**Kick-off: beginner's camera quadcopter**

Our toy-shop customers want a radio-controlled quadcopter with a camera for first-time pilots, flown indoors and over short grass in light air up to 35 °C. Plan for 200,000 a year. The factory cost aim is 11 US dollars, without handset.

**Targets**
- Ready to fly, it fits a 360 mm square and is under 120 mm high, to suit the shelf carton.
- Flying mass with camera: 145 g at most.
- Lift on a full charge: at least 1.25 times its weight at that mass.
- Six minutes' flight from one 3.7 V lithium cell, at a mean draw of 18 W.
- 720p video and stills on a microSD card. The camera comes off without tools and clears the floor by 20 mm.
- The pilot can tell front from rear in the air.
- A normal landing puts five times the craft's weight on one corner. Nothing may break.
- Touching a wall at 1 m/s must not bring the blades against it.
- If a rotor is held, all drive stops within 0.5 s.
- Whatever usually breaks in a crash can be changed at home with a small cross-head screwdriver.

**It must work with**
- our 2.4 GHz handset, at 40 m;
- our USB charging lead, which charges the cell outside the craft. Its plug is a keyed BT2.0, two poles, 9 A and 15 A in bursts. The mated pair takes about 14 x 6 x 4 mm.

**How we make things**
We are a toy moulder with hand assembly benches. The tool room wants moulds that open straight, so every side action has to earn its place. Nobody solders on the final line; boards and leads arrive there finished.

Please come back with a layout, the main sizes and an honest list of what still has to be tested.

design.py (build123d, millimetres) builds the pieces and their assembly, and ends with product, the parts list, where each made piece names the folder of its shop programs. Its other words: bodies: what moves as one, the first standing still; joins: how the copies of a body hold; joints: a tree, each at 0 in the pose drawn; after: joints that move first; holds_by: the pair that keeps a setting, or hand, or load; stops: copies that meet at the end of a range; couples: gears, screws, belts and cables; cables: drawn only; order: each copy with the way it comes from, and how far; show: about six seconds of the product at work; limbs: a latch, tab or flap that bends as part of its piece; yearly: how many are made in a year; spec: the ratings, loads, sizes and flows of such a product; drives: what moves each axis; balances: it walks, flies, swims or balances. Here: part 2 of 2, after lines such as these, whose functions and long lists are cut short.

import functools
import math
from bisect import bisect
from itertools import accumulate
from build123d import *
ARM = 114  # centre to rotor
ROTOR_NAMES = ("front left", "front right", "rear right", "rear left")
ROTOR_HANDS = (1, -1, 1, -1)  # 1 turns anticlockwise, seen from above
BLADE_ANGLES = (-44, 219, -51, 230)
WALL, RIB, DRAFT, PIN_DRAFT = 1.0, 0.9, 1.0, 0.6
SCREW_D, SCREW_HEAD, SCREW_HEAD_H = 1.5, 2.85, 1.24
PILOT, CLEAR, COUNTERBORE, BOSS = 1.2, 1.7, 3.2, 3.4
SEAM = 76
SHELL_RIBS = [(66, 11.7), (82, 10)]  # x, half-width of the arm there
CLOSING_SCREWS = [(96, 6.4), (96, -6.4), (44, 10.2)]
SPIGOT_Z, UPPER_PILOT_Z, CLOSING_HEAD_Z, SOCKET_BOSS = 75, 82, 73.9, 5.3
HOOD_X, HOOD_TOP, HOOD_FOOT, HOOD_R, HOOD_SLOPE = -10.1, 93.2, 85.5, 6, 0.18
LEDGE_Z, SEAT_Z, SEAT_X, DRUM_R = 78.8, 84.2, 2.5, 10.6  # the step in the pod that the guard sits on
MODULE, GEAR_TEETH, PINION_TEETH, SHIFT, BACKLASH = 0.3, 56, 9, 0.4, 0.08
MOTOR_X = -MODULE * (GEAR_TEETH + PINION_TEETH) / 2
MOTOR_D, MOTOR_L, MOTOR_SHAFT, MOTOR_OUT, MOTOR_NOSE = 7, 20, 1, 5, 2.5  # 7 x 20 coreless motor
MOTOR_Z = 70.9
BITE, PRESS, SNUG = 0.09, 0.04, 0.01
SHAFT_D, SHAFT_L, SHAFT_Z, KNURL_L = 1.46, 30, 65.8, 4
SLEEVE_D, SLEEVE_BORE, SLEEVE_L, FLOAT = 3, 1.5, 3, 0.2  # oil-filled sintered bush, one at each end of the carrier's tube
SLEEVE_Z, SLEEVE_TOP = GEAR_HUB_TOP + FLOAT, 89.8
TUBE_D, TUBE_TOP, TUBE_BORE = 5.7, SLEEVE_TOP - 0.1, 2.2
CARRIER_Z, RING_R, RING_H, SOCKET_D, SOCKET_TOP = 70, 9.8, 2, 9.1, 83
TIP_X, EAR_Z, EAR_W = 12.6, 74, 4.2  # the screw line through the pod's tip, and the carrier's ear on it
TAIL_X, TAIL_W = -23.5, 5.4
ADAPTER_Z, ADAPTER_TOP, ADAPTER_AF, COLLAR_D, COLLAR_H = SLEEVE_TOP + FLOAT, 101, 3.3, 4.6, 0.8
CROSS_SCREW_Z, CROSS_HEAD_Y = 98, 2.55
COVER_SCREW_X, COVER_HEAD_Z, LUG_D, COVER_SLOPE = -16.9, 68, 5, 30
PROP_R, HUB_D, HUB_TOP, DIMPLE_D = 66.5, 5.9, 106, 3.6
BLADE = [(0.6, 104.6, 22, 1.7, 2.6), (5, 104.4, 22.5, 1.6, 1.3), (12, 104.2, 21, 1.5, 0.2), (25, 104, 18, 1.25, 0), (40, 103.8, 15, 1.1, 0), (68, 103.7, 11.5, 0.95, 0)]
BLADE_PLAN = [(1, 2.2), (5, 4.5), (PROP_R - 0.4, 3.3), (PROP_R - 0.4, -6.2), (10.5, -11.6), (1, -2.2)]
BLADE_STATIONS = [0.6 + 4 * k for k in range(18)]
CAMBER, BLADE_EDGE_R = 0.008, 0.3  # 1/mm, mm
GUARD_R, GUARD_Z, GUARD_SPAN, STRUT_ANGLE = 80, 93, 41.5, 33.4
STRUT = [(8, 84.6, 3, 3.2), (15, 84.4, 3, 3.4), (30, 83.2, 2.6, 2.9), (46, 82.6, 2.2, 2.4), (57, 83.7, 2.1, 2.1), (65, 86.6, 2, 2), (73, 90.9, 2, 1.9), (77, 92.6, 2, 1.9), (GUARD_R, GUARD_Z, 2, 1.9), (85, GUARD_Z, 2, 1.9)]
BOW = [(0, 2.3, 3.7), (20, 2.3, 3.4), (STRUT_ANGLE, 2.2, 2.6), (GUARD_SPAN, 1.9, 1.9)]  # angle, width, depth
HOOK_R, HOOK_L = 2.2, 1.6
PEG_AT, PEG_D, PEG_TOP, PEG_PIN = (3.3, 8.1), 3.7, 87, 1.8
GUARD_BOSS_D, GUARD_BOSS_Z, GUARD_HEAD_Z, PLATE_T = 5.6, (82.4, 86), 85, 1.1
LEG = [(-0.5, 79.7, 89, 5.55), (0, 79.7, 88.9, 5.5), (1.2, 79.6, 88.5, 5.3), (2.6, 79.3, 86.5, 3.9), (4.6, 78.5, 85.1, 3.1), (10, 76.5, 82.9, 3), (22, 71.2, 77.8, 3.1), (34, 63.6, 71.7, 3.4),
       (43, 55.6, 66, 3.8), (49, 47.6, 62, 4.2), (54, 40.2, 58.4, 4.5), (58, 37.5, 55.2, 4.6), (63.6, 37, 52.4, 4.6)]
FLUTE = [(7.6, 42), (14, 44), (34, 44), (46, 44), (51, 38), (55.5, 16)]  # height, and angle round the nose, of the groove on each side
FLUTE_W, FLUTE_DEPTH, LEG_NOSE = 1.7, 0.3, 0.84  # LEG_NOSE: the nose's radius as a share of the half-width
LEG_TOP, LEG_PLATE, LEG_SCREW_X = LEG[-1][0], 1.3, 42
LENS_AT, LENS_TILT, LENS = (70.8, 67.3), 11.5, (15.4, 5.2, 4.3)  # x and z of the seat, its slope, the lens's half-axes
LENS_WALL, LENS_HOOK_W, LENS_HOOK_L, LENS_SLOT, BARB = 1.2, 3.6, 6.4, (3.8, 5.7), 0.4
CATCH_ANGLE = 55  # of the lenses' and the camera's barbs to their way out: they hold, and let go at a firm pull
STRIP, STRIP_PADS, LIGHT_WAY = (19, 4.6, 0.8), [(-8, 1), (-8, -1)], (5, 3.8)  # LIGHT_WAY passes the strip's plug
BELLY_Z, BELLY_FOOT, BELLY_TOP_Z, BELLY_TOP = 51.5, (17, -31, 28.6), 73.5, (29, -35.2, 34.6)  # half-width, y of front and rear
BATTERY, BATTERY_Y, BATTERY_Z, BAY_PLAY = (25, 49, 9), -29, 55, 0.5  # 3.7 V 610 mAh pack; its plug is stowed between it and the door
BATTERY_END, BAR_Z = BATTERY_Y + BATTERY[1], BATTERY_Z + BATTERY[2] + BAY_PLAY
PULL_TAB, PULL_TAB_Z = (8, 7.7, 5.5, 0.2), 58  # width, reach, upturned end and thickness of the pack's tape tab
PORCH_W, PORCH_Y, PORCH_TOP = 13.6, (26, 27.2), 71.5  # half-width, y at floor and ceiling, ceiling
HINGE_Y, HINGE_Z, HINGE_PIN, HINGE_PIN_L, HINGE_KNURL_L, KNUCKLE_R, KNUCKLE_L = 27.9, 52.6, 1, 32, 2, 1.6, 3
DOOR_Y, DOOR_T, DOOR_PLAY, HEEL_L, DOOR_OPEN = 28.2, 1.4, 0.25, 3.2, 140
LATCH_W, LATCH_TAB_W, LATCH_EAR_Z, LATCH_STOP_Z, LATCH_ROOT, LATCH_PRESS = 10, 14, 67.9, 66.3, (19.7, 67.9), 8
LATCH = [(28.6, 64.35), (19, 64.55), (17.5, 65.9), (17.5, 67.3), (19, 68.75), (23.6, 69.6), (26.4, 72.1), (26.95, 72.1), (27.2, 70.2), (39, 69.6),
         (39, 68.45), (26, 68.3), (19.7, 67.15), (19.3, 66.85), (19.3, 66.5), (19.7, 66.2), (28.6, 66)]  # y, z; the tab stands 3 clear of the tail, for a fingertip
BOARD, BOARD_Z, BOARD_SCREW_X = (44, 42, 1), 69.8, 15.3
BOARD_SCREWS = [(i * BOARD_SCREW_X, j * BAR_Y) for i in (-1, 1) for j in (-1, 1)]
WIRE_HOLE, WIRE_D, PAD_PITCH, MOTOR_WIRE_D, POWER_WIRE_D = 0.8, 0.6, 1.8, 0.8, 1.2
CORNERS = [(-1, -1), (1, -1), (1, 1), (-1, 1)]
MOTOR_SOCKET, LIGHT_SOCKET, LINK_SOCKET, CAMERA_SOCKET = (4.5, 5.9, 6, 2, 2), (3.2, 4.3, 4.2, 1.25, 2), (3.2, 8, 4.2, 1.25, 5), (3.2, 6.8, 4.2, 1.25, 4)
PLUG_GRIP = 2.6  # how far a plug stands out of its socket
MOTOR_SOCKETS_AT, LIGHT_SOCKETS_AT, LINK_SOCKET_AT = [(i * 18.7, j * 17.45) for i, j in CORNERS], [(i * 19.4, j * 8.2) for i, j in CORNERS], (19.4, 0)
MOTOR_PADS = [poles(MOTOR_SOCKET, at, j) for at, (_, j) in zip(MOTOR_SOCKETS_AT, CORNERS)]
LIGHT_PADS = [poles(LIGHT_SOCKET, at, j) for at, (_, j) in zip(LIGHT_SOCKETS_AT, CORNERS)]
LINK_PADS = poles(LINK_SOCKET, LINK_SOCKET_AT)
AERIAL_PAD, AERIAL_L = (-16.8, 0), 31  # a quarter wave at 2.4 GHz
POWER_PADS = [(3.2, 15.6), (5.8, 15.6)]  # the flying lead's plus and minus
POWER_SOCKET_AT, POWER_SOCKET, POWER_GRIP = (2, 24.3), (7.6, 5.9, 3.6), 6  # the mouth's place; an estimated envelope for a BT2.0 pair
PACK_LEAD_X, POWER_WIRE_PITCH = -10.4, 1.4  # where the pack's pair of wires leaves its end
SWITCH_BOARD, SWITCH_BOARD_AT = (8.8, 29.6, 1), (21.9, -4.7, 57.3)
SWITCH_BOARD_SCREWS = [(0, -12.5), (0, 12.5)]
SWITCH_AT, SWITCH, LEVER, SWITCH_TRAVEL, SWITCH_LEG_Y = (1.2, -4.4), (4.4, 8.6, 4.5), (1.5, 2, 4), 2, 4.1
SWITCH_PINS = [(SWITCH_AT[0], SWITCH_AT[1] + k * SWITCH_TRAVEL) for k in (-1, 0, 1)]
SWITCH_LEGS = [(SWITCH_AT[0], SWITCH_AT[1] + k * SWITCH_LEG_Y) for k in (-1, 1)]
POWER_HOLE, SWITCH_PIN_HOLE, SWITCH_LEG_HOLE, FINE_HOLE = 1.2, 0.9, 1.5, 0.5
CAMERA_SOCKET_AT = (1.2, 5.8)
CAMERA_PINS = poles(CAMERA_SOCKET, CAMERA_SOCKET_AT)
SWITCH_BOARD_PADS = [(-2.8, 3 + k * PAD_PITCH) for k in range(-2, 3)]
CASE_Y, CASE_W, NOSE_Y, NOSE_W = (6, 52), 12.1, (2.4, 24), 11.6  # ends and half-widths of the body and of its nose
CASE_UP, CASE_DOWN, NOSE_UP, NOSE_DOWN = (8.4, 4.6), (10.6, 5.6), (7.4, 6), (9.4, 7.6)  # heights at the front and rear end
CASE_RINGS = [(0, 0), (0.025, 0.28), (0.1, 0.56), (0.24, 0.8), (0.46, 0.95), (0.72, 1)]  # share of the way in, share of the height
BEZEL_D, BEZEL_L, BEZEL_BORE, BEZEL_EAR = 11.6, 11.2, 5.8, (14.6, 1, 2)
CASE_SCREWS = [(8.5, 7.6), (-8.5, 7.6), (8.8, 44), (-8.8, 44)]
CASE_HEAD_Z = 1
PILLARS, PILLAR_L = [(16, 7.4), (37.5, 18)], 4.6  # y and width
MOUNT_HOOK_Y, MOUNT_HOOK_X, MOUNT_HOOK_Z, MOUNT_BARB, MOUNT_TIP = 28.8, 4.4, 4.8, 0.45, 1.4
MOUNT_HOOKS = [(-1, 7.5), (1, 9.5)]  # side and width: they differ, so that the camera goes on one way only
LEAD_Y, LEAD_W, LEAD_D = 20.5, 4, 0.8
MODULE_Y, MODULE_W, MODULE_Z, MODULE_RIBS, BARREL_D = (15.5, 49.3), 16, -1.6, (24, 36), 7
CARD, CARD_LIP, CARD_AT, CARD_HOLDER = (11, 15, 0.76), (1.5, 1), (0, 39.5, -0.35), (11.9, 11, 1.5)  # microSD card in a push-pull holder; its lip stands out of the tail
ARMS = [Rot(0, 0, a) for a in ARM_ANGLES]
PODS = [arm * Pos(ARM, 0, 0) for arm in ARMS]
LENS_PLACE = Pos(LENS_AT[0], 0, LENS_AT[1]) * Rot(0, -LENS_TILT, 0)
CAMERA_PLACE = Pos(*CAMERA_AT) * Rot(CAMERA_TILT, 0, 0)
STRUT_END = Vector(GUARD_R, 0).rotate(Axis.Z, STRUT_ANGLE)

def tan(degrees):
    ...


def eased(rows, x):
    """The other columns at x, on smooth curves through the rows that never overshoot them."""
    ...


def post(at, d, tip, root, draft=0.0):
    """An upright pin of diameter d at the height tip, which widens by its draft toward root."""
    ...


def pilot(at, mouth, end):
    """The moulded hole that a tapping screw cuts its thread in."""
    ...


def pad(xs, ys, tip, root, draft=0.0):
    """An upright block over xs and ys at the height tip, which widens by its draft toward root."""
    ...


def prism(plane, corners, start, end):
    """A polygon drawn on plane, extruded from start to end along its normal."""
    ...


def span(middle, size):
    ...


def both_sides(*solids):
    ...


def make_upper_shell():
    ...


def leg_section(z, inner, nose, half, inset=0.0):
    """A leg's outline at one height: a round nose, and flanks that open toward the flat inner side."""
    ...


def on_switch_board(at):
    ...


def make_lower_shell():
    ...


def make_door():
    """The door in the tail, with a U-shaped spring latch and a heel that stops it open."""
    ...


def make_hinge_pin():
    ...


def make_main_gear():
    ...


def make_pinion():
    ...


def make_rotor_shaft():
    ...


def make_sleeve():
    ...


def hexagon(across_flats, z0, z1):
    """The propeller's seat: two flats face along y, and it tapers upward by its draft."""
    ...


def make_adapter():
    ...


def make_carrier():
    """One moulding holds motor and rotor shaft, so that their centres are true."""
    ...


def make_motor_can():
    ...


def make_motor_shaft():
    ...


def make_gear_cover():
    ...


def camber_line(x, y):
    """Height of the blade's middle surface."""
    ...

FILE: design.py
def blade_sheet(across=(-14, -10, -6, -3, 0, 2, 4, 6)):
    """The twisted aerofoil, wider than the blade's plan: thickest a third behind the leading edge."""
    sections = []
    for x in BLADE_STATIONS:
        thick, gusset = eased(BLADE, x)[2:]
        trail = eased([(0, -12), *BLADE_PLAN[-2:-4:-1]], x)[0]
        depth = lambda y: eased([(-20, 0.84), (trail, 0.85), (0, thick), (4.4, 0.88), (7, 0.8)], y)[0]
        upper = [(x, y, camber_line(x, y) + depth(y) / 2) for y in across]
        lower = [(x, y, camber_line(x, y) - depth(y) / 2 - gusset * math.exp(-((y - 1) / 4) ** 2)) for y in across]
        sections.append(Wire([Edge.make_spline(upper, parameters=across), Edge.make_line(upper[-1], lower[-1]), Edge.make_spline(lower, parameters=across), Edge.make_line(lower[0], upper[0])]))
    return Solid.make_loft(sections)


@functools.cache
def make_propeller_a():
    """Turns anticlockwise."""
    foot = ADAPTER_Z + COLLAR_H
    with BuildPart() as blade:
        with BuildSketch(Plane.XY.offset(foot)) as plan:
            Polygon(*BLADE_PLAN[::-1], align=None)
            fillet(plan.vertices().group_by(Axis.X)[-1], 2)
            fillet(plan.vertices().filter_by_position(Axis.X, 4, 12), 1)
        extrude(amount=20)
        add(blade_sheet(), mode=Mode.INTERSECT)
        fillet([e for f in blade.faces().sort_by(SortBy.AREA)[-2:] for e in f.edges() if e.center().X > HUB_D / 4], BLADE_EDGE_R)
    with BuildPart() as propeller:
        add(post((0, 0), HUB_D - 0.25, foot, HUB_TOP, 0.6))
        fillet(propeller.edges().group_by(Axis.Z)[-1], 0.5)
        with PolarLocations(0, 2):
            add(blade.part)
        add([post((0, 0), DIMPLE_D - 0.2, ADAPTER_TOP + 1.6, HUB_TOP + 2, 1.5), hexagon(ADAPTER_AF + 0.1, foot, ADAPTER_TOP + 0.3)], mode=Mode.SUBTRACT)
        add(cross_hole(), mode=Mode.SUBTRACT)
    return propeller.part


def cross_hole(reach=HUB_D):
    """Clearance hole and spot face for a propeller's screw."""
    along = lambda y: Plane((0, y, CROSS_SCREW_Z), z_dir=(0, 1, 0))
    return Solid.make_cylinder(CLEAR / 2, HUB_D / 2, along(1)).fuse(Solid.make_cylinder(COUNTERBORE / 2, reach, along(CROSS_HEAD_Y)))


def make_propeller_b():
    """Turns clockwise."""
    with BuildPart() as propeller:
        add(make_propeller_a().mirror(Plane.XZ))
    return propeller.part


def rod(rows, up=Vector(0, 0, 1)):
    """A smooth rod through rows of (place, width, depth); its oval sections stand square to the path."""
    sections = []
    for k, (at, width, depth) in enumerate(rows):
        way = (rows[min(k + 1, len(rows) - 1)][0] - rows[max(k - 1, 0)][0]).normalized()
        side = up.cross(way).normalized()
        ring = [at + side * (width / 2 * math.sin(a)) - way.cross(side) * (depth / 2 * math.cos(a)) for a in (math.pi * j / 4 for j in range(8))]
        sections.append(Wire([Edge.make_spline(ring, periodic=True, parameters=list(range(9)))]))
    return Solid.make_loft(sections)


def strut(start, end, stout, steps=22):
    rows = []
    for k in range(steps + 1):
        at = start + (end - start) * (k / steps)
        z, width, depth = eased(STRUT, at.length)
        grow = 1 + (stout - 1) * (1 - k / steps)
        rows.append((Vector(at.X, at.Y, z), width * grow, depth * grow))
    return rod(rows)


def bow():
    """The guard's arc, with a hook turned in at each end."""
    rows = []
    for angle in (*range(0, 37, 4), 38.5, 40.3, GUARD_SPAN):
        rows.append((Vector(GUARD_R, 0, GUARD_Z).rotate(Axis.Z, angle), *eased(BOW, angle)))
    thin = BOW[-1][1]
    turn = [Vector(GUARD_R - HOOK_R, 0, GUARD_Z) + Vector(HOOK_R, 0).rotate(Axis.Z, a) for a in (30, 60, 90)]
    tip = [(turn[-1] - Vector(HOOK_L * f, 0), thin * g) for f, g in ((0.5, 1), (0.85, 0.88), (1.05, 0.55))]
    rows += [(Vector(p.X, p.Y, eased(STRUT, math.hypot(p.X, p.Y))[0]).rotate(Axis.Z, GUARD_SPAN), d, d) for p, d in [*((p, thin) for p in turn), *tip]]  # the hook dips with the mould's parting
    return rod([(Vector(p.X, -p.Y, p.Z), w, d) for p, w, d in rows[:0:-1]] + rows)


def make_guard():
    waist = STRUT[0][1]
    with BuildPart() as peg:
        with BuildSketch(Plane.XZ) as section:
            Polygon((0, LEDGE_Z - 1.2), (PEG_PIN / 2 - 0.05, LEDGE_Z - 1.2), (PEG_PIN / 2, LEDGE_Z + 0.1), (PEG_D / 2 - 0.2, LEDGE_Z + 0.1), (PEG_D / 2, waist + 0.2), (PEG_D / 2 - 0.05, PEG_TOP), (0, PEG_TOP), align=None)
            fillet(section.vertices().group_by(Axis.Y)[-1].sort_by(Axis.X)[-1], PEG_D / 2 - 0.4)
        revolve(axis=Axis.Z)
    with BuildPart() as boss:
        with Locations((TIP_X, 0, GUARD_BOSS_Z[0])):
            Cylinder(GUARD_BOSS_D / 2, GUARD_BOSS_Z[1] - GUARD_BOSS_Z[0], align=(Align.CENTER, Align.CENTER, Align.MIN))
        fillet(boss.edges().group_by(Axis.Z)[-1], 0.5)
    with BuildPart() as guard:
        with BuildSketch(Plane.XY.offset(SEAT_Z)):  # root plate
            Circle(DRUM_R + 0.1)
            split(bisect_by=Plane.YZ.offset(SEAT_X + 0.2))
            Circle(TUBE_D / 2 + 0.4, mode=Mode.SUBTRACT)
            Rectangle(2 * TIP_X, 2 * PEG_AT[1] + 1, mode=Mode.INTERSECT)
        extrude(amount=PLATE_T)
        with BuildSketch(Plane.XY.offset(SEAT_Z + PLATE_T)):  # bead round its edge
            Circle(DRUM_R - 0.1)
            Circle(DRUM_R - 1.1, mode=Mode.SUBTRACT)
            split(bisect_by=Plane.YZ.offset(PEG_AT[0] + 1))
            Rectangle(2 * TIP_X, 2 * PEG_AT[1] + 0.6, mode=Mode.INTERSECT)
        extrude(amount=0.35)
        add([boss.part, *both_sides(Pos(*PEG_AT) * peg.part)])
        add(strut(Vector(TIP_X + 1, 0), Vector(GUARD_R, 0), 1.0))
        add(both_sides(strut(Vector(*PEG_AT), STRUT_END, 0.9)))
        add(bow())
        with Locations((TIP_X, 0, GUARD_BOSS_Z[1] + 1)):
            CounterBoreHole(CLEAR / 2, COUNTERBORE / 2, GUARD_BOSS_Z[1] + 1 - GUARD_HEAD_Z)
    return guard.part


LEG_LEVELS = (-0.5, 0, 0.6, 1.2, 1.9, 2.7, 3.6, 4.8, 6.4, 8.5, 11, 14, 18, 22, 26, 30, 34, 38, 42, 45.5, 48.5, 51.5, 54, 56.5, 59, 61.3, LEG_TOP)


def leg_body(inset):
    """The leg, or with an inset the hollow in its inner side, whose floor and ceiling are drafted."""
    if not inset:
        return Solid.make_loft([leg_section(z, *eased(LEG, z)) for z in LEG_LEVELS])
    hollow = Solid.make_loft([leg_section(z, *eased(LEG, z + (z < 4) * inset * (4 - z) / 3), inset) for z in LEG_LEVELS])
    floor, ceiling = inset * 1.2, LEG_TOP - inset * LEG_PLATE
    return hollow & prism(Plane.XZ, [(LEG[0][1] - 60, floor - 60 * tan(0.7)), (LEG[0][1] + 20, floor + 20 * tan(0.7)), (LEG_SCREW_X + 60, ceiling - 60 * tan(0.7)), (LEG_SCREW_X - 20, ceiling + 20 * tan(0.7))], -10, 10)


def flute():
    """The groove that runs down one side of a leg's nose, round a half circle and up the other."""
    (low, turn), rows = FLUTE[0], []
    bend = [(low - 2.2 * math.cos(math.radians(a)), turn * math.sin(math.radians(a))) for a in (0, 30, 60, 90)]
    for z, angle in [*bend, *((z, eased(FLUTE, z)[0]) for z in (8.8, 10.5, 13, *range(17, 50, 4), 52, 54, FLUTE[-1][0]))]:
        _, nose, half = eased(LEG, z)
        tip = half * LEG_NOSE
        rows.append((Vector(nose - tip, 0, z) + Vector(tip + FLUTE_W / 2 - FLUTE_DEPTH, 0).rotate(Axis.Z, angle), FLUTE_W, FLUTE_W))
    return rod([(Vector(p.X, -p.Y, p.Z), w, d) for p, w, d in rows[:0:-1]] + rows, Vector(-1, 0, 0))


def make_leg():
    with BuildPart() as leg:
        add(leg_body(0))
        add([leg_body(WALL), flute()], mode=Mode.SUBTRACT)
        split(bisect_by=Plane((LEG[0][1], 0, 0), z_dir=(-tan(0.7), 0, 1)))  # the sole's draft
        with Locations((LEG_SCREW_X, 0, LEG_TOP)):
            Hole(CLEAR / 2, LEG_PLATE + 0.5)
    return leg.part


def lens_dome(inset):
    rings = [(0, 1), (0.25, 0.968), (0.5, 0.866), (0.7, 0.714), (0.86, 0.51), (0.96, 0.28), (0.995, 0.1)]
    a, b, c = LENS[0] - 1.2 * inset, LENS[1] - inset, LENS[2] - inset
    return Solid.make_loft([Wire([Edge.make_ellipse(a * r, b * r, Plane.XY.offset(-c * h + 0.2 * inset * (h == 0)))]) for h, r in rings])


def pry_slot():
    return pad((LENS[0] - 3, LENS[0] + 1), span(0, 2.4), -0.7, 0.5, 3)


def make_lens():
    root, neck, barb = LENS[1] + 0.1, LENS_SLOT[1] - 0.1, LENS_SLOT[1] + BARB
    with BuildPart() as lens:
        add(lens_dome(0))
        add(lens_dome(LENS_WALL), mode=Mode.SUBTRACT)
        hook = [(root - LENS_WALL, -0.5), (root, -0.5), (neck, LENS_HOOK_L - 0.15 / tan(CATCH_ANGLE)), (barb, LENS_HOOK_L + 0.35 / tan(CATCH_ANGLE)), (barb, LENS_HOOK_L + 0.6), (neck - 0.1, LENS_HOOK_L + 1.8), (neck - WALL, LENS_HOOK_L + 1.8)]
        add(both_sides(prism(Plane.YZ, hook, -LENS_HOOK_W, LENS_HOOK_W) & pad(span(0, LENS_HOOK_W - 0.3), (0, 2 * LENS[1]), LENS_HOOK_L + 2, -1, DRAFT)))
        add(pry_slot(), mode=Mode.SUBTRACT)
    return lens.part


# ---------------------------------------------------------------- camera

def case_dome(ends, half, heights, side, inset):
    """One half of a rounded box, lofted through plan outlines from the seam up or down; its crown slopes from front to rear."""
    rings = []
    for way_in, share in CASE_RINGS:
        lean = inset * (1 - share ** 3 * 0.8)
        w, y0, y1 = half * (1 - way_in) - lean, ends[0] + way_in * 8 + lean, ends[1] - way_in * 6 - lean
        nose, tail = w * 0.56, w * 0.45
        flank = [(w, y0 + nose * 1.6 + (y1 - y0 - 1.6 * (nose + tail)) * f) for f in (0, 0.2, 0.5, 0.8, 1)]
        right = [(w * 0.4, y0 + nose * 0.04), (w * 0.76, y0 + nose * 0.26), (w * 0.96, y0 + nose * 0.8), *flank, (w * 0.96, y1 - tail * 0.75), (w * 0.78, y1 - tail * 0.2), (w * 0.4, y1 - tail * 0.02)]
        height = lambda y: (heights[0] + (heights[1] - heights[0]) * (y - ends[0]) / (ends[1] - ends[0]) - inset) * share - 0.3 * inset * (share == 0)
        points = [(x, y, side * height(y)) for x, y in [(0, y1), *((-x, y) for x, y in right[::-1]), (0, y0), *right]]
        if not rings:
            steps = [0, *accumulate(math.dist(a, b) for a, b in zip(points, points[1:] + points[:1]))]
        rings.append(Wire([Edge.make_spline(points, periodic=True, parameters=steps)]))
    return Solid.make_loft(rings)


def under_belly(drop_by=0.0):
    """The belly's underside, in the camera's frame."""
    return Plane(CAMERA_PLACE.inverse() * Pos(0, 0, BELLY_Z - drop_by))


@functools.cache
def case_body(side, inset):
    body, nose = (CASE_UP, NOSE_UP) if side > 0 else (CASE_DOWN, NOSE_DOWN)
    with BuildPart() as case:
        add([case_dome(CASE_Y, CASE_W, body, side, inset), case_dome(NOSE_Y, NOSE_W, nose, side, inset)])
        if side > 0:
            with BuildPart() as pillars:  # they bear on the belly
                with BuildSketch(Plane.XY.offset(3)):
                    for y, width in PILLARS:
                        with Locations((0, y)):
                            RectangleRounded(width + 0.6 - 2 * inset, PILLAR_L + 0.6 - 2 * inset, 2 - inset)
                extrude(amount=16, taper=DRAFT)
                split(bisect_by=under_belly(inset), keep=Keep.BOTTOM)
            add(pillars.part)
    return case.part


def bezel_seat():
    along = Plane((0, -1, 0), x_dir=(1, 0, 0), z_dir=(0, 1, 0))
    return Solid.make_cylinder(BEZEL_D / 2 + 0.05, BEZEL_L + 0.5, along).fuse(Solid.make_cylinder(BARREL_D / 2 + 0.05, BEZEL_L + 3, along))


def lead_notch():
    """The halves pinch the lead here, which takes a pull off its joints."""
    return pad((CASE_W - 3, CASE_W + 1), span(LEAD_Y, LEAD_W), *span(0, LEAD_D - 0.1))


def card_slot(side):
    """Each half's share of the slot in the tail, 11.8 x 1.6, for a microSD card."""
    edge = CARD_AT[2] + (CARD_LIP[1] + 0.35 if side > 0 else -0.25)
    return pad(span(0, CARD[0] + 0.8), (CASE_Y[1] - 3, CASE_Y[1] + 1), edge, -side, 3)


def case_half(side):
    """Wall, screw bosses, the collar round the bezel and the ribs that hold the module."""
    with BuildPart() as room:
        add(case_body(side, WALL))
        fittings = [post(at, SOCKET_BOSS - 0.3 if side > 0 else BOSS, -side, side * 12, 0.5) for at in CASE_SCREWS]
        fittings += [pad((x, x * 1.8), span(y, RIB), -side, side * 12, 0.5) for x, y in CASE_SCREWS[2:]]
        fittings += [pad(span(0, 2 * CASE_W), span(y, RIB), -side, side * 12, 0.5) for y in (BEZEL_L - BEZEL_EAR[1] - 0.65, BEZEL_L + 0.65)]
        fittings += [pad((i * (MODULE_W / 2 - 1.5), i * CASE_W), span(y, RIB), -1 if side > 0 else MODULE_Z, side * 12, 0.5) for y in MODULE_RIBS for i in (-1, 1)]
        add(fittings, mode=Mode.SUBTRACT)
    with BuildPart() as half:
        add(case_body(side, 0))
        add(room.part, mode=Mode.SUBTRACT)
        add([bezel_seat(), lead_notch(), card_slot(side)], mode=Mode.SUBTRACT)
    return half.part


def mount_hooks():
    """Two spring hooks that snap through the belly's floor; their sloping catches draw the pillars up to it."""
    outer, top = MOUNT_HOOK_X, BELLY_Z + WALL
    side = [(outer - 1.2, top - 13), (outer - 0.25, top - 13), (outer, top - 0.1 / tan(CATCH_ANGLE)), (outer + 0.1 + MOUNT_BARB, top + MOUNT_BARB / tan(CATCH_ANGLE)),
            (outer + 0.1 + MOUNT_BARB, top + 0.5), (outer - 0.1, top + MOUNT_TIP), (outer - RIB, top + MOUNT_TIP)]
    blade = lambda i: CAMERA_PLACE.inverse() * prism(Plane.XZ, [(i * x, z) for x, z in side], -30, 30)
    return [blade(i) & pad((0, i * CASE_W), span(MOUNT_HOOK_Y, width - 0.3), 18, MOUNT_HOOK_Z, 0.6) for i, width in MOUNT_HOOKS]


def hook_windows():
    """The case is open under each barb."""
    return [pad((i * (MOUNT_HOOK_X - 0.4), i * (MOUNT_HOOK_X + 1.1)), span(MOUNT_HOOK_Y, width - 0.3), 18, 0, 0.6).split(under_belly(-WALL - MOUNT_BARB), Keep.BOTTOM) for i, width in MOUNT_HOOKS]


def make_camera_top():
    with BuildPart() as top:
        add(case_half(1))
        add(hook_windows(), mode=Mode.SUBTRACT)
        add(mount_hooks())
        add([pad(span(i * (MODULE_W / 2 - 0.6), 1.4), span(y, RIB - 0.05), MODULE_Z + 1, 0.5) for y in MODULE_RIBS for i in (-1, 1)])  # toes that press the module down
        add([post(at, COUNTERBORE - 0.15, CASE_HEAD_Z, CASE_HEAD_Z + 10, PIN_DRAFT) for at in CASE_SCREWS], mode=Mode.SUBTRACT)
        with Locations(*CASE_SCREWS):
            Hole(CLEAR / 2)
    return top.part


def make_camera_bottom():
    with BuildPart() as bottom:
        add(case_half(-1))
        add([pilot(at, 0, CASE_HEAD_Z - 4.7) for at in CASE_SCREWS], mode=Mode.SUBTRACT)
    return bottom.part


def make_bezel():
    with BuildPart() as bezel:
        with BuildSketch(Plane.XY) as section:
            Polygon((BEZEL_BORE / 2, 0), (BEZEL_D / 2 - 0.12, 0), (BEZEL_D / 2, BEZEL_L), (BEZEL_D / 2 - WALL, BEZEL_L), (BEZEL_D / 2 - WALL - 0.12, WALL), (BEZEL_BORE / 2 - 0.1, WALL), align=None)
            fillet(section.vertices().group_by(Axis.Y)[0].sort_by(Axis.X)[-1], 0.5)
        revolve(axis=Axis.Y)
        add([pad((i * (BEZEL_D / 2 - 0.6), i * BEZEL_EAR[0] / 2), (BEZEL_L - BEZEL_EAR[1], BEZEL_L), *span(0, BEZEL_EAR[2])) for i in (-1, 1)])  # ears
    return bezel.part


def make_camera_module():
    """Bought: main board with its processor and card holder, and the sensor with its lens on the front edge."""
    with BuildPart() as module:  # drawn as one solid
        add(pad(span(0, MODULE_W), MODULE_Y, MODULE_Z, MODULE_Z + 1) - [post(at, BOSS + 0.4, -5, 5) for at in CASE_SCREWS])
        add([pad(span(0, 8), span(24, 8), MODULE_Z + 1, MODULE_Z + 2), pad(span(0, CARD_HOLDER[0]), (MODULE_Y[1] - CARD_HOLDER[1], MODULE_Y[1]), MODULE_Z + 1, MODULE_Z + 1 + CARD_HOLDER[2])])
        add(pad(span(0, CARD[0] + 0.1), (CARD_AT[1], CASE_Y[1]), CARD_AT[2], CARD_AT[2] + CARD[2] - 2 * SNUG), mode=Mode.SUBTRACT)  # the holder's sprung contacts grip the card
        add([pad(span(0, 8), (BEZEL_L + 1.3, MODULE_Y[0] + 0.5), -4, 4), pad((MODULE_W / 2 - 2.6, MODULE_W / 2), span(LEAD_Y, LEAD_W), MODULE_Z + 1, 0.8)])
        with BuildSketch(Plane.XZ.offset(-WALL)):
            Circle(BARREL_D / 2)
        extrude(amount=-BEZEL_L - 1)
        with Locations((0, WALL - 2.2, 0)):
            Sphere(2.9, mode=Mode.SUBTRACT)
    return module.part


def make_memory_card():
    with BuildPart() as card:  # its keyed edge is left off
        Box(*CARD, align=(Align.CENTER, Align.MIN, Align.MIN))
        with Locations((0, CARD[1], 0)):
            Box(CARD[0], *CARD_LIP, align=(Align.CENTER, Align.MAX, Align.MIN))
    return card.part


# ---------------------------------------------------------------- boards and bought parts

def bare_board(size, screws, wires, pins=()):
    with BuildPart() as board:
        with BuildSketch():
            RectangleRounded(size[0], size[1], 1)
            for places, d in ((screws, CLEAR), (wires, WIRE_HOLE), *pins):
                if places:
                    with Locations(*places):
                        Circle(d / 2, mode=Mode.SUBTRACT)
        extrude(amount=size[2])
    return board.part


def make_flight_board():
    return bare_board(BOARD, BOARD_SCREWS, [*sum(MOTOR_PADS, []), AERIAL_PAD], [(POWER_PADS, POWER_HOLE), (sum(LIGHT_PADS, LINK_PADS), FINE_HOLE)])


def make_switch_board():
    return bare_board(SWITCH_BOARD, SWITCH_BOARD_SCREWS, SWITCH_BOARD_PADS, [(SWITCH_PINS, SWITCH_PIN_HOLE), (SWITCH_LEGS, SWITCH_LEG_HOLE), (CAMERA_PINS, FINE_HOLE)])


def make_led_strip():
    return bare_board(STRIP, [], STRIP_PADS)


def make_switch_body():
    width, length, height = SWITCH
    with BuildPart() as body:  # it stands on z = 0 and slides along x
        with Locations((0, 0, height / 2)):
            Box(length - 0.4, width - 0.4, height)  # base
            with Locations((0, 0, 0.4)):
                Box(length, width, height - 0.8)  # steel frame folded round it
            with Locations((0, 0, height / 2)):
                Box(LEVER[1] + SWITCH_TRAVEL + 0.2, LEVER[0] + 0.2, 2, mode=Mode.SUBTRACT)
        with Locations(*[(k * SWITCH_TRAVEL, 0, -1.2) for k in (-1, 0, 1)]):
            Box(0.6, 0.4, 4)
        with Locations(*[(k * SWITCH_LEG_Y, 0, -1) for k in (-1, 1)]):
            Box(0.3, 1.1, 4)
    return body.part


def make_switch_lever():
    with BuildPart() as lever:  # at the "off" end of its travel
        with Locations((-SWITCH_TRAVEL / 2, 0, SWITCH[2] - 0.95)):
            Box(LEVER[1], LEVER[0], LEVER[2] + 0.95, align=(Align.CENTER, Align.CENTER, Align.MIN))
    return lever.part


def make_power_socket():
    length, w, h = POWER_SOCKET
    with BuildPart() as socket:  # on the flying lead; it lies on z = 0 with its mouth at x = 0
        add(pad((-length, 0), span(0, w), 0, h))
        add([pad((2.4 - length, 0), span(0, w - 1.2), 0.6, h - 0.6), pad((-4, 0), span(0, 1.2), h - 1, h)], mode=Mode.SUBTRACT)
    return socket.part


def make_power_plug():
    length, w, h = POWER_SOCKET
    with BuildPart() as plug:
        add([pad((2.4 - length, 0), span(0, w - 1.2 + 2 * SNUG), 0.6, h - 0.6), pad((0, POWER_GRIP), span(0, w), 0, h), pad((-3.8, 0), span(0, 1), h - 1, h - 0.1)])  # body, grip and key
    return plug.part


def board_socket(size):
    """A shrouded socket with a keyway, which hangs under z = 0 with its mouth downward."""
    w, length, h, pitch, count = size
    with BuildPart() as socket:
        Box(w, length, h, align=(Align.CENTER, Align.CENTER, Align.MAX))
        add([pad(span(0, w - 0.8), span(0, length - 1), -h, -1), pad((0, w), span(0, 1.2), -h, -2)], mode=Mode.SUBTRACT)
        with GridLocations(0, pitch, 1, count):
            Box(pitch / 4, pitch / 4, 1.8, align=(Align.CENTER, Align.CENTER, Align.MIN))
    return socket.part


def lead_plug(size):
    w, length, h, *_ = size
    with BuildPart() as plug:
        add([pad(span(0, w - 0.8), span(0, length - 1 + 2 * SNUG), -h - 1, -1), pad(span(0, w), span(0, length), -h - PLUG_GRIP, -h - 0.2), pad((0, w / 2), span(0, 1), -h - 1, -2.2)])  # body, grip and key
    return plug.part


def make_motor_socket():
    return board_socket(MOTOR_SOCKET)


def make_motor_plug():
    return lead_plug(MOTOR_SOCKET)


def make_light_socket():
    return board_socket(LIGHT_SOCKET)


def make_light_plug():
    return lead_plug(LIGHT_SOCKET)


def make_link_socket():
    return board_socket(LINK_SOCKET)


def make_link_plug():
    return lead_plug(LINK_SOCKET)


def make_camera_socket():
    return board_socket(CAMERA_SOCKET)


def make_camera_plug():
    return lead_plug(CAMERA_SOCKET)


def make_battery():
    width, reach, rise, tape = PULL_TAB
    with BuildPart() as battery:
        Box(*BATTERY, align=(Align.CENTER, Align.MIN, Align.MIN))
        fillet(battery.edges().filter_by(Axis.Y), 2)
        end, z = BATTERY[1] + reach, PULL_TAB_Z - BATTERY_Z
        add([pad(span(0, width), (BATTERY[1], end), z, z + tape), pad(span(0, width), (end - tape, end), z, z + rise)])  # pull tab, folded up behind the door
    return battery.part

def make_screw(length):
    """A pan-head tapping screw with a cross recess; the head bears on z = 0."""
    with BuildPart() as screw:
        with BuildSketch(Plane.XZ) as section:
            Polygon((0, -length), (0.15, -length), (SCREW_D / 2, 0.8 * SCREW_D - length), (SCREW_D / 2, 0), (SCREW_HEAD / 2, 0), (SCREW_HEAD / 2, SCREW_HEAD_H), (0, SCREW_HEAD_H), align=None)
            fillet(section.vertices().group_by(Axis.Y)[-1].sort_by(Axis.X)[-1], 0.6)
        revolve(axis=Axis.Z)
        with Locations((0, 0, SCREW_HEAD_H)):
            Box(1.6, 0.35, 1.3, mode=Mode.SUBTRACT)
            Box(0.35, 1.6, 1.3, mode=Mode.SUBTRACT)
    return screw.part


# ---------------------------------------------------------------- assembly

FLIP = Rot(180, 0, 0)
HUBS = [Pos(pod.position) * Rot(0, 0, turn) for pod, turn in zip(PODS, BLADE_ANGLES)]
CROSS_SCREWS = [hub * Pos(0, hand * CROSS_HEAD_Y, CROSS_SCREW_Z) * Rot(-90 * hand, 0, 0) for hub, hand in zip(HUBS, ROTOR_HANDS)]
MOTORS = [pod * Pos(MOTOR_X, 0, MOTOR_Z) * FLIP for pod in PODS]
LIGHTS = [arm * LENS_PLACE for arm in ARMS]
SWITCH_PLACE = Pos(*on_switch_board(SWITCH_AT), SWITCH_BOARD_AT[2]) * Rot(0, 0, 90) * FLIP
CAMERA_SOCKET_PLACE = Pos(*on_switch_board(CAMERA_SOCKET_AT), SWITCH_BOARD_AT[2])
POWER_SOCKET_PLACE = Pos(*POWER_SOCKET_AT, BELLY_Z + WALL)
on_board = lambda at: Pos(*at, BOARD_Z + BOARD[2]) * Rot(0, 0, 180 * (at[1] < 0)) * FLIP
CAMERA_COLOURS = ("blue", "red", "green", "black")  # stills, supply, video, ground

if __name__ == "__main__":
    carrier, sleeve, shaft, gear, adapter, pinion = make_carrier(), make_sleeve(), make_rotor_shaft(), make_main_gear(), make_adapter(), make_pinion()
    can, motor_shaft, cover, guard, leg, lens, strip = make_motor_can(), make_motor_shaft(), make_gear_cover(), make_guard(), make_leg(), make_lens(), make_led_strip()
    propeller_a, propeller_b = make_propeller_a(), make_propeller_b()
    motor_socket, motor_plug, light_socket, light_plug = make_motor_socket(), make_motor_plug(), make_light_socket(), make_light_plug()
    screw_4, screw_5, screw_6, screw_10 = (make_screw(length) for length in (4, 5, 6, 10))
    assembly = Compound(children=[
        Location() * make_lower_shell(),  # Lower shell-1
        Location() * make_upper_shell(),  # Upper shell-1
        Location() * make_door(),  # Battery door-1
        Pos(-HINGE_PIN_L / 2, HINGE_Y, HINGE_Z) * Rot(0, 90, 0) * make_hinge_pin(),  # Hinge pin-1
        *[pod * carrier for pod in PODS],  # Carrier
        *[pod * Pos(0, 0, z) * sleeve for z in (SLEEVE_Z, SLEEVE_TOP - SLEEVE_L) for pod in PODS],  # Bearing sleeve
        *[pod * Pos(0, 0, SHAFT_Z) * shaft for pod in PODS],  # Rotor shaft
        *[pod * gear for pod in PODS],  # Main gear
        *[hub * adapter for hub in HUBS],  # Propeller adapter
        *[place * can for place in MOTORS[0::2]],  # Motor can
        *[place * motor_shaft for place in MOTORS[0::2]],  # Motor shaft
        *[place * can for place in MOTORS[1::2]],  # Clockwise motor can
        *[place * motor_shaft for place in MOTORS[1::2]],  # Clockwise motor shaft
        *[pod * Pos(MOTOR_X, 0) * pinion for pod in PODS],  # Pinion
        *[hub * propeller_a for hub in HUBS[0::2]],  # Propeller A
        *[hub * propeller_b for hub in HUBS[1::2]],  # Propeller B
        *[pod * cover for pod in PODS],  # Gear cover
        *[pod * guard for pod in PODS],  # Guard
        *[arm * leg for arm in ARMS],  # Leg
        *[place * lens for place in LIGHTS[:2]],  # Front lens
        *[place * lens for place in LIGHTS[2:]],  # Rear lens
        *[place * FLIP * strip for place in LIGHTS],  # LED strip
        Pos(0, 0, BOARD_Z) * make_flight_board(),  # Flight board-1
        *[on_board(at) * motor_socket for at in MOTOR_SOCKETS_AT],  # Motor socket
        *[on_board(at) * motor_plug for at in MOTOR_SOCKETS_AT],  # Motor plug
        *[on_board(at) * light_socket for at in LIGHT_SOCKETS_AT],  # Light socket
        *[on_board(at) * light_plug for at in LIGHT_SOCKETS_AT],  # Light plug
        on_board(LINK_SOCKET_AT) * make_link_socket(),  # Link socket-1
        on_board(LINK_SOCKET_AT) * make_link_plug(),  # Link plug-1
        POWER_SOCKET_PLACE * make_power_socket(),  # Battery socket-1
        POWER_SOCKET_PLACE * make_power_plug(),  # Battery plug-1
        Pos(0, BATTERY_Y, BATTERY_Z) * make_battery(),  # Battery-1
        Pos(*SWITCH_BOARD_AT) * make_switch_board(),  # Switch board-1
        SWITCH_PLACE * make_switch_body(),  # Switch body-1
        SWITCH_PLACE * make_switch_lever(),  # Switch lever-1
        CAMERA_SOCKET_PLACE * make_camera_socket(),  # Camera socket-1
        CAMERA_SOCKET_PLACE * make_camera_plug(),  # Camera plug-1
        CAMERA_PLACE * make_camera_top(),  # Camera top-1
        CAMERA_PLACE * make_camera_bottom(),  # Camera bottom-1
        CAMERA_PLACE * make_bezel(),  # Lens bezel-1
        CAMERA_PLACE * make_camera_module(),  # Camera module-1
        CAMERA_PLACE * Pos(*CARD_AT) * make_memory_card(),  # Memory card-1
        *[arm * Pos(*at, CLOSING_HEAD_Z) * FLIP * screw_5 for arm in ARMS for at in CLOSING_SCREWS],  # Shell screw
        *[pod * Pos(TAIL_X, 0, SEAM + WALL) * screw_5 for pod in PODS],  # Carrier screw
        *[pod * Pos(COVER_SCREW_X, 0, COVER_HEAD_Z) * FLIP * screw_5 for pod in PODS],  # Cover screw
        *[pod * Pos(TIP_X, 0, COVER_HEAD_Z) * FLIP * screw_10 for pod in PODS],  # Pod screw
        *[pod * Pos(TIP_X, 0, GUARD_HEAD_Z) * screw_6 for pod in PODS],  # Guard screw
        *[arm * Pos(LEG_SCREW_X, 0, LEG_TOP - LEG_PLATE - 0.02) * FLIP * screw_6 for arm in ARMS],  # Leg screw
        *[place * screw_4 for place in CROSS_SCREWS],  # Propeller screw
        *[Pos(*at, BOARD_Z + BOARD[2]) * screw_5 for at in BOARD_SCREWS],  # Board screw
        *[Pos(*on_switch_board(at), SWITCH_BOARD_AT[2] + SWITCH_BOARD[2]) * screw_5 for at in SWITCH_BOARD_SCREWS],  # Switch board screw
        *[CAMERA_PLACE * Pos(*at, CASE_HEAD_Z) * screw_4 for at in CASE_SCREWS],  # Camera screw
    ])


def spot(place, *at):
    return [round(v, 3) for v in (place * Pos(*at)).position]


def way(place, *along):
    return [round(v, 4) for v in (place * Pos(*along)).position - place.position]


def wire(points, first, last, finish, d=WIRE_D):
    """A wire on the frame through points; it leaves along first and arrives along last."""
    ways = [first, *(list((Vector(b) - Vector(a)).normalized()) for a, b in zip(points, points[2:])), last]
    return {"d": d, "finish": finish + " plastic", "through": [["frame", list(p), list(w)] for p, w in zip(points, ways)]}


def bent_wire(corners, radius, finish, d):
    """A wire that runs straight from corner to corner, and turns each right angle on that radius."""
    corners = [Vector(c) for c in corners]
    ways = [(b - a).normalized() for a, b in zip(corners, corners[1:])]
    marks = [(corners[0], ways[0])]
    for corner, before, after in zip(corners[1:], ways, ways[1:]):
        marks += [(corner - before * radius, before), (corner + after * radius, after)]
    marks.append((corners[-1], ways[-1]))
    marks = [mark for k, mark in enumerate(marks) if k == 0 or (mark[0] - marks[k - 1][0]).length > 0.3]
    return {"d": d, "finish": finish + " plastic", "through": [["frame", [round(v, 3) for v in at], [round(v, 4) for v in along]] for at, along in marks]}


def battery_leads():
    """The pack's lead and the craft's flying lead, as stowed. Drawn out, they hold the plug and its socket 15 mm and more behind the tail."""
    (x, y), (length, _, h), bend, wires = POWER_SOCKET_AT, POWER_SOCKET, 3 * POWER_WIRE_D, []
    for k, ((pad_x, pad_y), colour) in enumerate(zip(POWER_PADS, ("red", "black"))):
        row, low = y + (0.5 - k) * POWER_WIRE_PITCH, BELLY_Z + WALL + h / 2
        left, right, over, start = 1.5 - PORCH_W, x + POWER_GRIP + bend, BOARD_Z - bend - 1.3 * k, PACK_LEAD_X + k * POWER_WIRE_PITCH
        wires.append(bent_wire([(start, BATTERY_END, low + 2 * bend), (start, row, low + 2 * bend), (right, row, low + 2 * bend), (right, row, low), (x + POWER_GRIP, row, low)], bend, colour, POWER_WIRE_D))
        wires.append(bent_wire([(x - length, row, low), (left, row, low), (left, row, over), (left, pad_y, over), (pad_x, pad_y, over), (pad_x, pad_y, BOARD_Z)], bend, colour, POWER_WIRE_D))
    return wires


def wiring():
    up, down, top, wires = (0, 0, 1), (0, 0, -1), BOARD_Z + BOARD[2], battery_leads()
    plug_top = lambda socket: top + socket[2] + PLUG_GRIP
    for arm, light, hand, motor_pads, light_pads, (i, j) in zip(ARMS, LIGHTS, ROTOR_HANDS, MOTOR_PADS, LIGHT_PADS, CORNERS):
        sides = (-i * j, i * j)
        for side, at, colour in zip(sides, motor_pads, ("white", "black") if hand > 0 else ("red", "blue")):
            cap, motor, end = MOTOR_Z + MOTOR_L, ARM + MOTOR_X, plug_top(MOTOR_SOCKET)
            run = [(motor - 0.6, cap - 0.4), (motor - 2.5, cap + 0.8), (motor - 4, cap - 0.4), (motor - 4.4, HOOD_FOOT), (motor - 6, SOCKET_TOP - 0.7), (ARM + TAIL_X, SEAM + 4), (SHELL_RIBS[0][0], SEAM + 1), (44, SEAM + 3)]
            wires.append(wire([*(spot(arm, x, side * 0.45, z) for x, z in run), (at[0] + i * 3, at[1] + j * 3, end + 4), (*at, end)], up, down, colour, MOTOR_WIRE_D))
        for side, (x, y), at, colour in zip(sides, STRIP_PADS, light_pads, ("red", "black")):  # red joins the strip's plus to pin 1; in two arms the pair takes half a twist
            start, end, outer = spot(light * FLIP, x, y, 0), plug_top(LIGHT_SOCKET), colour == "red"
            lane = ((LENS_AT[0] + x - 1.4, -y, LENS_AT[1] + 2), (54, -y, SEAM - 4), (48, (side - y) / 2, SEAM - 3 + (side + y) / 4), (42, side, SEAM - 2))
            run = [spot(arm, along, across * 1.3, z) for along, across, z in lane]
            wires.append(wire([start, *run, (i * (25 + outer), j * 17, SEAM + 1), (at[0] + i * 2, at[1] + j * 1.5, end + 3), (*at, end)], way(light, 0, 0, 1), down, colour))
    for low, (x, y), colour in zip(SWITCH_BOARD_PADS, LINK_PADS, ("white", *CAMERA_COLOURS)):  # up round the flight board's edge
        start, end, outside = (*on_switch_board(low), SWITCH_BOARD_AT[2] + SWITCH_BOARD[2]), plug_top(LINK_SOCKET), BOARD[0] / 2 + 4
        wires.append(wire([start, (start[0] + 3.4, start[1], 64.5), (outside, y, top), (outside, y, end), ((x + outside) / 2, y, end + 3.4), (x, y, end)], up, down, colour))
    for k, (at, colour) in enumerate(zip(CAMERA_PINS, CAMERA_COLOURS)):
        x, y = on_switch_board(at)
        step = (k - 1.5) * 0.9
        loop = [(px, py + step, pz) for px, py, pz in ((16.5, -9, 35), (20.5, -10, 31.2), (25.6, -11, 29.6), (30.6, -11.5, 31.6), (32.8, -10.5, 36.5), (31, -6.5, 42), (25.5, -1, 46))]
        inside = [spot(CAMERA_PLACE, px, LEAD_Y + step, 0) for px in (MODULE_W / 2, CASE_W - 1.5, CASE_W, CASE_W + 1)]
        wires.append(wire([*inside, *loop, (x, y, SWITCH_BOARD_AT[2] - CAMERA_SOCKET[2] - PLUG_GRIP)], (1, 0, 0), up, colour, LEAD_D))
    x = AERIAL_PAD[0]
    wires.append(wire([(*AERIAL_PAD, top), (x, 0.5, top + 8), (x, 6, top + 14), (x - 2, AERIAL_L - 12, top + 15)], up, (-0.2, 1, 0), "grey"))  # the aerial, whose end is free
    return wires


def copies(name, count=4):
    return [f"{name}-{k + 1}" for k in range(count)]


def put(names, along, travel):
    return {"put": [names] if isinstance(names, str) else names, "from": list(along), "travel": travel}


def made(folder, material, finish="white plastic"):
    return {"folder": folder, "material": material, "finish": finish}


def connector(name, grams):
    return {"bought": name, "material": "PA6", "finish": "white plastic", "grams": grams}


def tapping(length):
    return {"bought": f"TAPPING {SCREW_D}x{length}", "finish": "nickel"}


UP, DOWN, AFT = (0, 0, 1), (0, 0, -1), (0, 1, 0)
CAMERA_UP, CAMERA_DOWN = way(CAMERA_PLACE, *UP), way(CAMERA_PLACE, *DOWN)
PROPELLERS = ["Propeller A-1", "Propeller B-1", "Propeller A-2", "Propeller B-2"]
LENSES = copies("Front lens", 2) + copies("Rear lens", 2)
ROTORS = list(enumerate(ROTOR_NAMES, 1))
RATIO = GEAR_TEETH / PINION_TEETH
CANS, MOTOR_SHAFTS = ([f"Motor {part}-1", f"Clockwise motor {part}-1", f"Motor {part}-2", f"Clockwise motor {part}-2"] for part in ("can", "shaft"))
# The brushes trail one way, so each hand is a part of its own; the direction is as seen on the shaft's end.
MOTOR, CLOCKWISE_MOTOR = (f"coreless motor 7 x 20, knurled shaft 1, 3.7 V, 55000 rpm, {hand} leads" for hand in ("anticlockwise, white and black", "clockwise, red and blue"))
BOARD_SOCKETS, BOARD_PLUGS = (copies(f"Motor {part}") + copies(f"Light {part}") + [f"Link {part}-1"] for part in ("socket", "plug"))
SLIDE_SWITCH = "slide switch SPDT, 8.6 x 4.4, 2 mm travel, lever 4"
spin = lambda turns: {f"{name} rotor": 360 * turns * hand for name, hand in zip(ROTOR_NAMES, ROTOR_HANDS)}

product = {
    "name": "RC camera quadcopter",
    "yearly": 200000,
    "pieces": {
        "Lower shell": made("lower_shell", "ABS"),
        "Upper shell": made("upper_shell", "ABS"),
        "Battery door": made("door", "ABS"),
        "Hinge pin": made("hinge_pin", "stainless steel 304", "stainless steel"),
        "Carrier": made("carrier", "ABS"),
        "Bearing sleeve": {"bought": "sintered bronze bush 1.5 x 3 x 3", "material": "sintered bronze SINT-A50, oil-soaked", "finish": "bronze", "grams": 0.1},
        "Rotor shaft": made("rotor_shaft", "stainless steel 420", "stainless steel"),
        "Main gear": made("main_gear", "acetal (POM)"),
        "Propeller adapter": made("adapter", "acetal (POM)"),
        "Motor can": {"bought": MOTOR, "material": "steel, nickel plated", "finish": "nickel", "grams": 3.5},
        "Motor shaft": {"bought": MOTOR, "material": "stainless steel", "finish": "steel", "grams": 0.18},
        "Clockwise motor can": {"bought": CLOCKWISE_MOTOR, "material": "steel, nickel plated", "finish": "nickel", "grams": 3.5},
        "Clockwise motor shaft": {"bought": CLOCKWISE_MOTOR, "material": "stainless steel", "finish": "steel", "grams": 0.18},
        "Pinion": made("pinion", "PA6"),
        "Propeller A": made("propeller_a", "PP"),
        "Propeller B": made("propeller_b", "PP"),
        "Gear cover": made("gear_cover", "ABS"),
        "Guard": made("guard", "PP"),
        "Leg": made("leg", "ABS"),
        "Front lens": made("lens", "PC", "#c8401a plastic"),
        "Rear lens": made("lens", "PC", "#1c9a55 plastic"),
        "LED strip": made("led_strip", "FR4", "white"),
        "Flight board": made("flight_board", "FR4", "green"),
        "Motor socket": connector("wire-to-board socket, 2 poles, 2 mm pitch, 3 A, top entry", 0.12),
        "Motor plug": connector("keyed plug, 2 poles, 2 mm pitch, 3 A", 0.1),
        "Light socket": connector("wire-to-board socket, 2 poles, 1.25 mm pitch, top entry", 0.06),
        "Light plug": connector("keyed plug, 2 poles, 1.25 mm pitch", 0.06),
        "Link socket": connector("wire-to-board socket, 5 poles, 1.25 mm pitch, top entry", 0.12),
        "Link plug": connector("keyed plug, 5 poles, 1.25 mm pitch", 0.12),
        "Battery socket": connector("battery socket BT2.0 on a flying lead, 2 poles, 1 mm round pins, 9 A, 15 A burst", 0.2),
        "Battery plug": connector("keyed battery plug BT2.0, 2 poles, 9 A, 15 A burst", 0.15),
        "Battery": {"bought": "lithium polymer battery 902549, 3.7 V, 610 mAh, 25C, 50C burst, with protection board, thermistor and pull tab", "material": "cell in aluminium foil", "finish": "aluminium", "grams": 17},
        "Switch board": made("switch_board", "FR4", "green"),
        "Switch body": {"bought": SLIDE_SWITCH, "material": "zinc steel", "finish": "zinc steel", "grams": 0.37},
        "Switch lever": {"bought": SLIDE_SWITCH, "material": "pom", "finish": "red plastic", "grams": 0.04},
        "Camera socket": connector("wire-to-board socket, 4 poles, 1.25 mm pitch, top entry", 0.1),
        "Camera plug": connector("keyed plug, 4 poles, 1.25 mm pitch", 0.1),
        "Camera top": made("camera_top", "ABS"),
        "Camera bottom": made("camera_bottom", "ABS"),
        "Lens bezel": made("bezel", "ABS", "chrome"),
        "Camera module": {"bought": "camera module 720p with lens and microSD recorder, 3.7 V 0.5 W", "material": "FR4", "finish": "black plastic", "grams": 3.2},
        "Memory card": {"bought": "microSD card", "material": "epoxy", "finish": "black plastic", "grams": 0.25},
        "Shell screw": tapping(5), "Carrier screw": tapping(5), "Cover screw": tapping(5), "Leg screw": tapping(6), "Board screw": tapping(5), "Switch board screw": tapping(5),
        "Pod screw": tapping(10), "Guard screw": tapping(6), "Propeller screw": tapping(4), "Camera screw": tapping(4),
    },
    "bodies": {
        "frame": ["Lower shell-1"],
        **{f"{name} rotor": [f"Rotor shaft-{k}", f"Main gear-{k}", f"Propeller adapter-{k}", PROPELLERS[k - 1], f"Propeller screw-{k}"] for k, name in ROTORS},
        **{f"{name} motor": [MOTOR_SHAFTS[k - 1], f"Pinion-{k}"] for k, name in ROTORS},
        "door": ["Battery door-1"],
        "switch": ["Switch lever-1"],
    },
    "joins": [
        *([f"{a}-{k}", f"{b}-{k}", "press"] for k, _ in ROTORS for a, b in (("Main gear", "Rotor shaft"), ("Propeller adapter", "Rotor shaft"))),
        *([name, f"Carrier-{k}", "press"] for k, _ in ROTORS for name in (f"Bearing sleeve-{k}", f"Bearing sleeve-{k + 4}", CANS[k - 1])),
        *([f"Pinion-{k}", MOTOR_SHAFTS[k - 1], "press"] for k, _ in ROTORS),
        *([name, "Lower shell-1", "snap"] for name in [*LENSES, "Camera top-1"]),
        *([name, "Lower shell-1", "glue"] for name in copies("LED strip")),  # double-sided tape
        ["Hinge pin-1", "Lower shell-1", "press"],
        *([name, "Flight board-1", "solder"] for name in BOARD_SOCKETS), ["Switch body-1", "Switch board-1", "solder"], ["Camera socket-1", "Switch board-1", "solder"],
        # Plugs and card pull out by hand, and are held by sprung contacts
        *([plug, socket, "press"] for plug, socket in zip(BOARD_PLUGS, BOARD_SOCKETS)),
        ["Battery plug-1", "Battery socket-1", "press"], ["Camera plug-1", "Camera socket-1", "press"], ["Memory card-1", "Camera module-1", "press"],
        ["Battery socket-1", "Lower shell-1", "rests"],  # the mated pair lies on the bay's floor, behind the door
    ],
    "joints": [
        *({"name": f"{name} rotor", "type": "hinge", "on": "frame", "moves": f"{name} rotor", "at": spot(pod, 0, 0, (SLEEVE_Z + SLEEVE_TOP) / 2), "axis": UP} for name, pod in zip(ROTOR_NAMES, PODS)),
        *({"name": f"{name} motor", "type": "hinge", "on": "frame", "moves": f"{name} motor", "at": spot(pod, MOTOR_X, 0, MOTOR_Z), "axis": UP} for name, pod in zip(ROTOR_NAMES, PODS)),
        {"name": "door", "type": "hinge", "on": "frame", "moves": "door", "at": [0, HINGE_Y, HINGE_Z], "axis": [-1, 0, 0], "range": [0, DOOR_OPEN], "after": {"latch": LATCH_PRESS}, "holds_by": ["Battery door-1", "Lower shell-1"]},
        {"name": "power switch", "type": "slide", "on": "frame", "moves": "switch", "at": spot(SWITCH_PLACE, 0, 0, SWITCH[2] / 2), "axis": AFT, "range": [0, SWITCH_TRAVEL], "holds_by": ["Switch body-1", "Switch lever-1"]},
    ],
    "limbs": [{"name": "latch", "of": "Battery door-1", "box": [[-LATCH_TAB_W / 2 - 0.3, LATCH_ROOT[0], LATCH_STOP_Z + 0.2], [LATCH_TAB_W / 2 + 0.3, LATCH[9][0] + 1, PORCH_TOP + 1]], "at": [0, *LATCH_ROOT], "axis": [-1, 0, 0], "range": [0, LATCH_PRESS]}],
    "stops": [{"joint": "door", "at": at, "between": ["Battery door-1", "Lower shell-1"]} for at in (0, DOOR_OPEN)],
    "couples": [{"follows": f"{name} motor", "drive": f"{name} rotor", "ratio": -RATIO, "between": [f"Pinion-{k}", f"Main gear-{k}"]} for k, name in ROTORS],
    # Each motor, of 0.54 ohm, gives about 0.95 mN m at 1.6 A and over 3.8 stalled; the stage is 90 % efficient.
    "drives": [{"joint": f"{name} rotor", "by": [CANS[k - 1], MOTOR_SHAFTS[k - 1]], "rated": 0.0053, "peak": 0.021, "speed": 36600, "brake": False} for k, name in ROTORS],
    "balances": True,
    # VBAT, 3.7 V: battery, whose protection board is the fuse, its 22 AWG lead and keyed plug, the flying lead, and the switches Q1 and Q2. Nothing else hangs on it.
    # VSW, 3.7 V, from Q1, which the slide switch turns on (white link wire): 3.7 A hovering and 6.6 A at full throttle.
    #   Four stalled motors of 0.67 ohm a branch, behind 0.09 ohm of cell, leads and Q1, draw 16.5 A from a full cell for 5 ms at most. Pulse width then holds each to 3 A,
    #   12.3 A in all: within the plug's 15 A burst, the cell's 30 A and the 15 A of Q1.
    #   Motors, 1.6 A each at full throttle and 5.5 A stalled: VSW and the drains of Q3 to Q6, a 28 AWG pair through each arm to a keyed 2 mm plug. No brakes or encoders.
    #   Each has a 20 milliohm shunt that the controller reads. Over 2.4 A for 0.2 s is a blocked rotor and stops all four: by then can, lead and plug have warmed by 4 K at most.
    #   Lights, 25 mA an arm: VSW and the drain of Q7, a pair of wires from each strip to a keyed 1.25 mm plug.
    #   Camera, 140 mA: VSW, ground, stills and video, by the link lead and its keyed plug to the switch board, and the four-wire lead from there.
    # 3 V, 30 mA: from Q2, on the same slide switch, through U1, for the controller, the gyro and the radio with its wire aerial.
    # Stop: the slide switch opens Q1 and Q2, which takes the supply off the motors and all else. Zero throttle, a blocked rotor, a lost link and a low cell stop them by the firmware
    "cables": wiring(),
    "order": [
        {"put": ["Lower shell-1"]},
        *(put(name, way(light, *DOWN), 12) for k, light in enumerate(LIGHTS) for name in (f"LED strip-{k + 1}", LENSES[k])),
        {"group": "switch unit", "steps": [{"put": ["Switch board-1"]}, put(["Switch body-1", "Switch lever-1"], DOWN, 8), put("Camera socket-1", DOWN, 8)]},
        put("@switch unit", UP, 35), put(copies("Switch board screw", 2), UP, 30),
        {"group": "controller", "steps": [{"put": ["Flight board-1"]}, put(BOARD_SOCKETS, UP, 8)]},
        put("@controller", UP, 20), put(copies("Board screw"), UP, 15),
        *(step for k, name in ROTORS for step in (
            {"group": f"{name} spindle", "steps": [{"put": [f"Main gear-{k}"]}, put(f"Rotor shaft-{k}", UP, 12)]},
            {"group": f"{name} motor unit", "steps": [{"put": [CANS[k - 1], MOTOR_SHAFTS[k - 1]]}, put(f"Pinion-{k}", DOWN, 6)]},
            {"group": f"{name} drive", "steps": [{"put": [f"Carrier-{k}"]}, put(f"Bearing sleeve-{k}", DOWN, 10), put(f"Bearing sleeve-{k + 4}", UP, 6),
                                                 put(f"@{name} spindle", DOWN, 30), put(f"Propeller adapter-{k}", UP, 10), put(f"@{name} motor unit", UP, 40)]},
            put(f"@{name} drive", UP, 20))),
        put(copies("Carrier screw"), UP, 30), put(BOARD_PLUGS, UP, 12),
        put("Upper shell-1", UP, 35), put(copies("Shell screw", 4 * len(CLOSING_SCREWS)), DOWN, 30),
        {"group": "battery connection", "steps": [{"put": ["Battery socket-1"]}, put("Battery plug-1", (1, 0, 0), 8)]},  # mated behind the tail, then tucked in
        put("Battery-1", AFT, 60), put("@battery connection", AFT, 25), put("Battery door-1", AFT, 22), put("Hinge pin-1", (1, 0, 0), 45),
        put(copies("Gear cover"), DOWN, 12), put(copies("Cover screw") + copies("Pod screw"), DOWN, 20),
        put(copies("Guard"), UP, 30), put(copies("Guard screw"), UP, 20),
        put(PROPELLERS, UP, 15), *(put(name, way(place, *UP), 18) for name, place in zip(copies("Propeller screw"), CROSS_SCREWS)),
        put(copies("Leg"), DOWN, 20), put(copies("Leg screw"), DOWN, 20),
        {"group": "camera", "steps": [{"put": ["Camera bottom-1"]}, {"group": "optics", "steps": [{"put": ["Camera module-1"]}, put("Lens bezel-1", way(CAMERA_PLACE, 0, -1, 0), 10)]}, put("@optics", CAMERA_UP, 12),
                                      put("Camera top-1", CAMERA_UP, 15), put(copies("Camera screw"), CAMERA_UP, 22), put("Memory card-1", way(CAMERA_PLACE, *AFT), 16)]},
        put("@camera", CAMERA_DOWN, 15), put("Camera plug-1", DOWN, 10),
    ],
    "show": [{"move": {"power switch": SWITCH_TRAVEL}, "seconds": 0.5}, {"light": True, "seconds": 0.5}, {"move": spin(1), "seconds": 1.5}, {"move": spin(8), "seconds": 3.5, "steady": True}],
    "spec": {"size": [323, 323, 106], "grams": 131, "volts": 3.7, "watts": 18, "run_hours": 0.1},
}
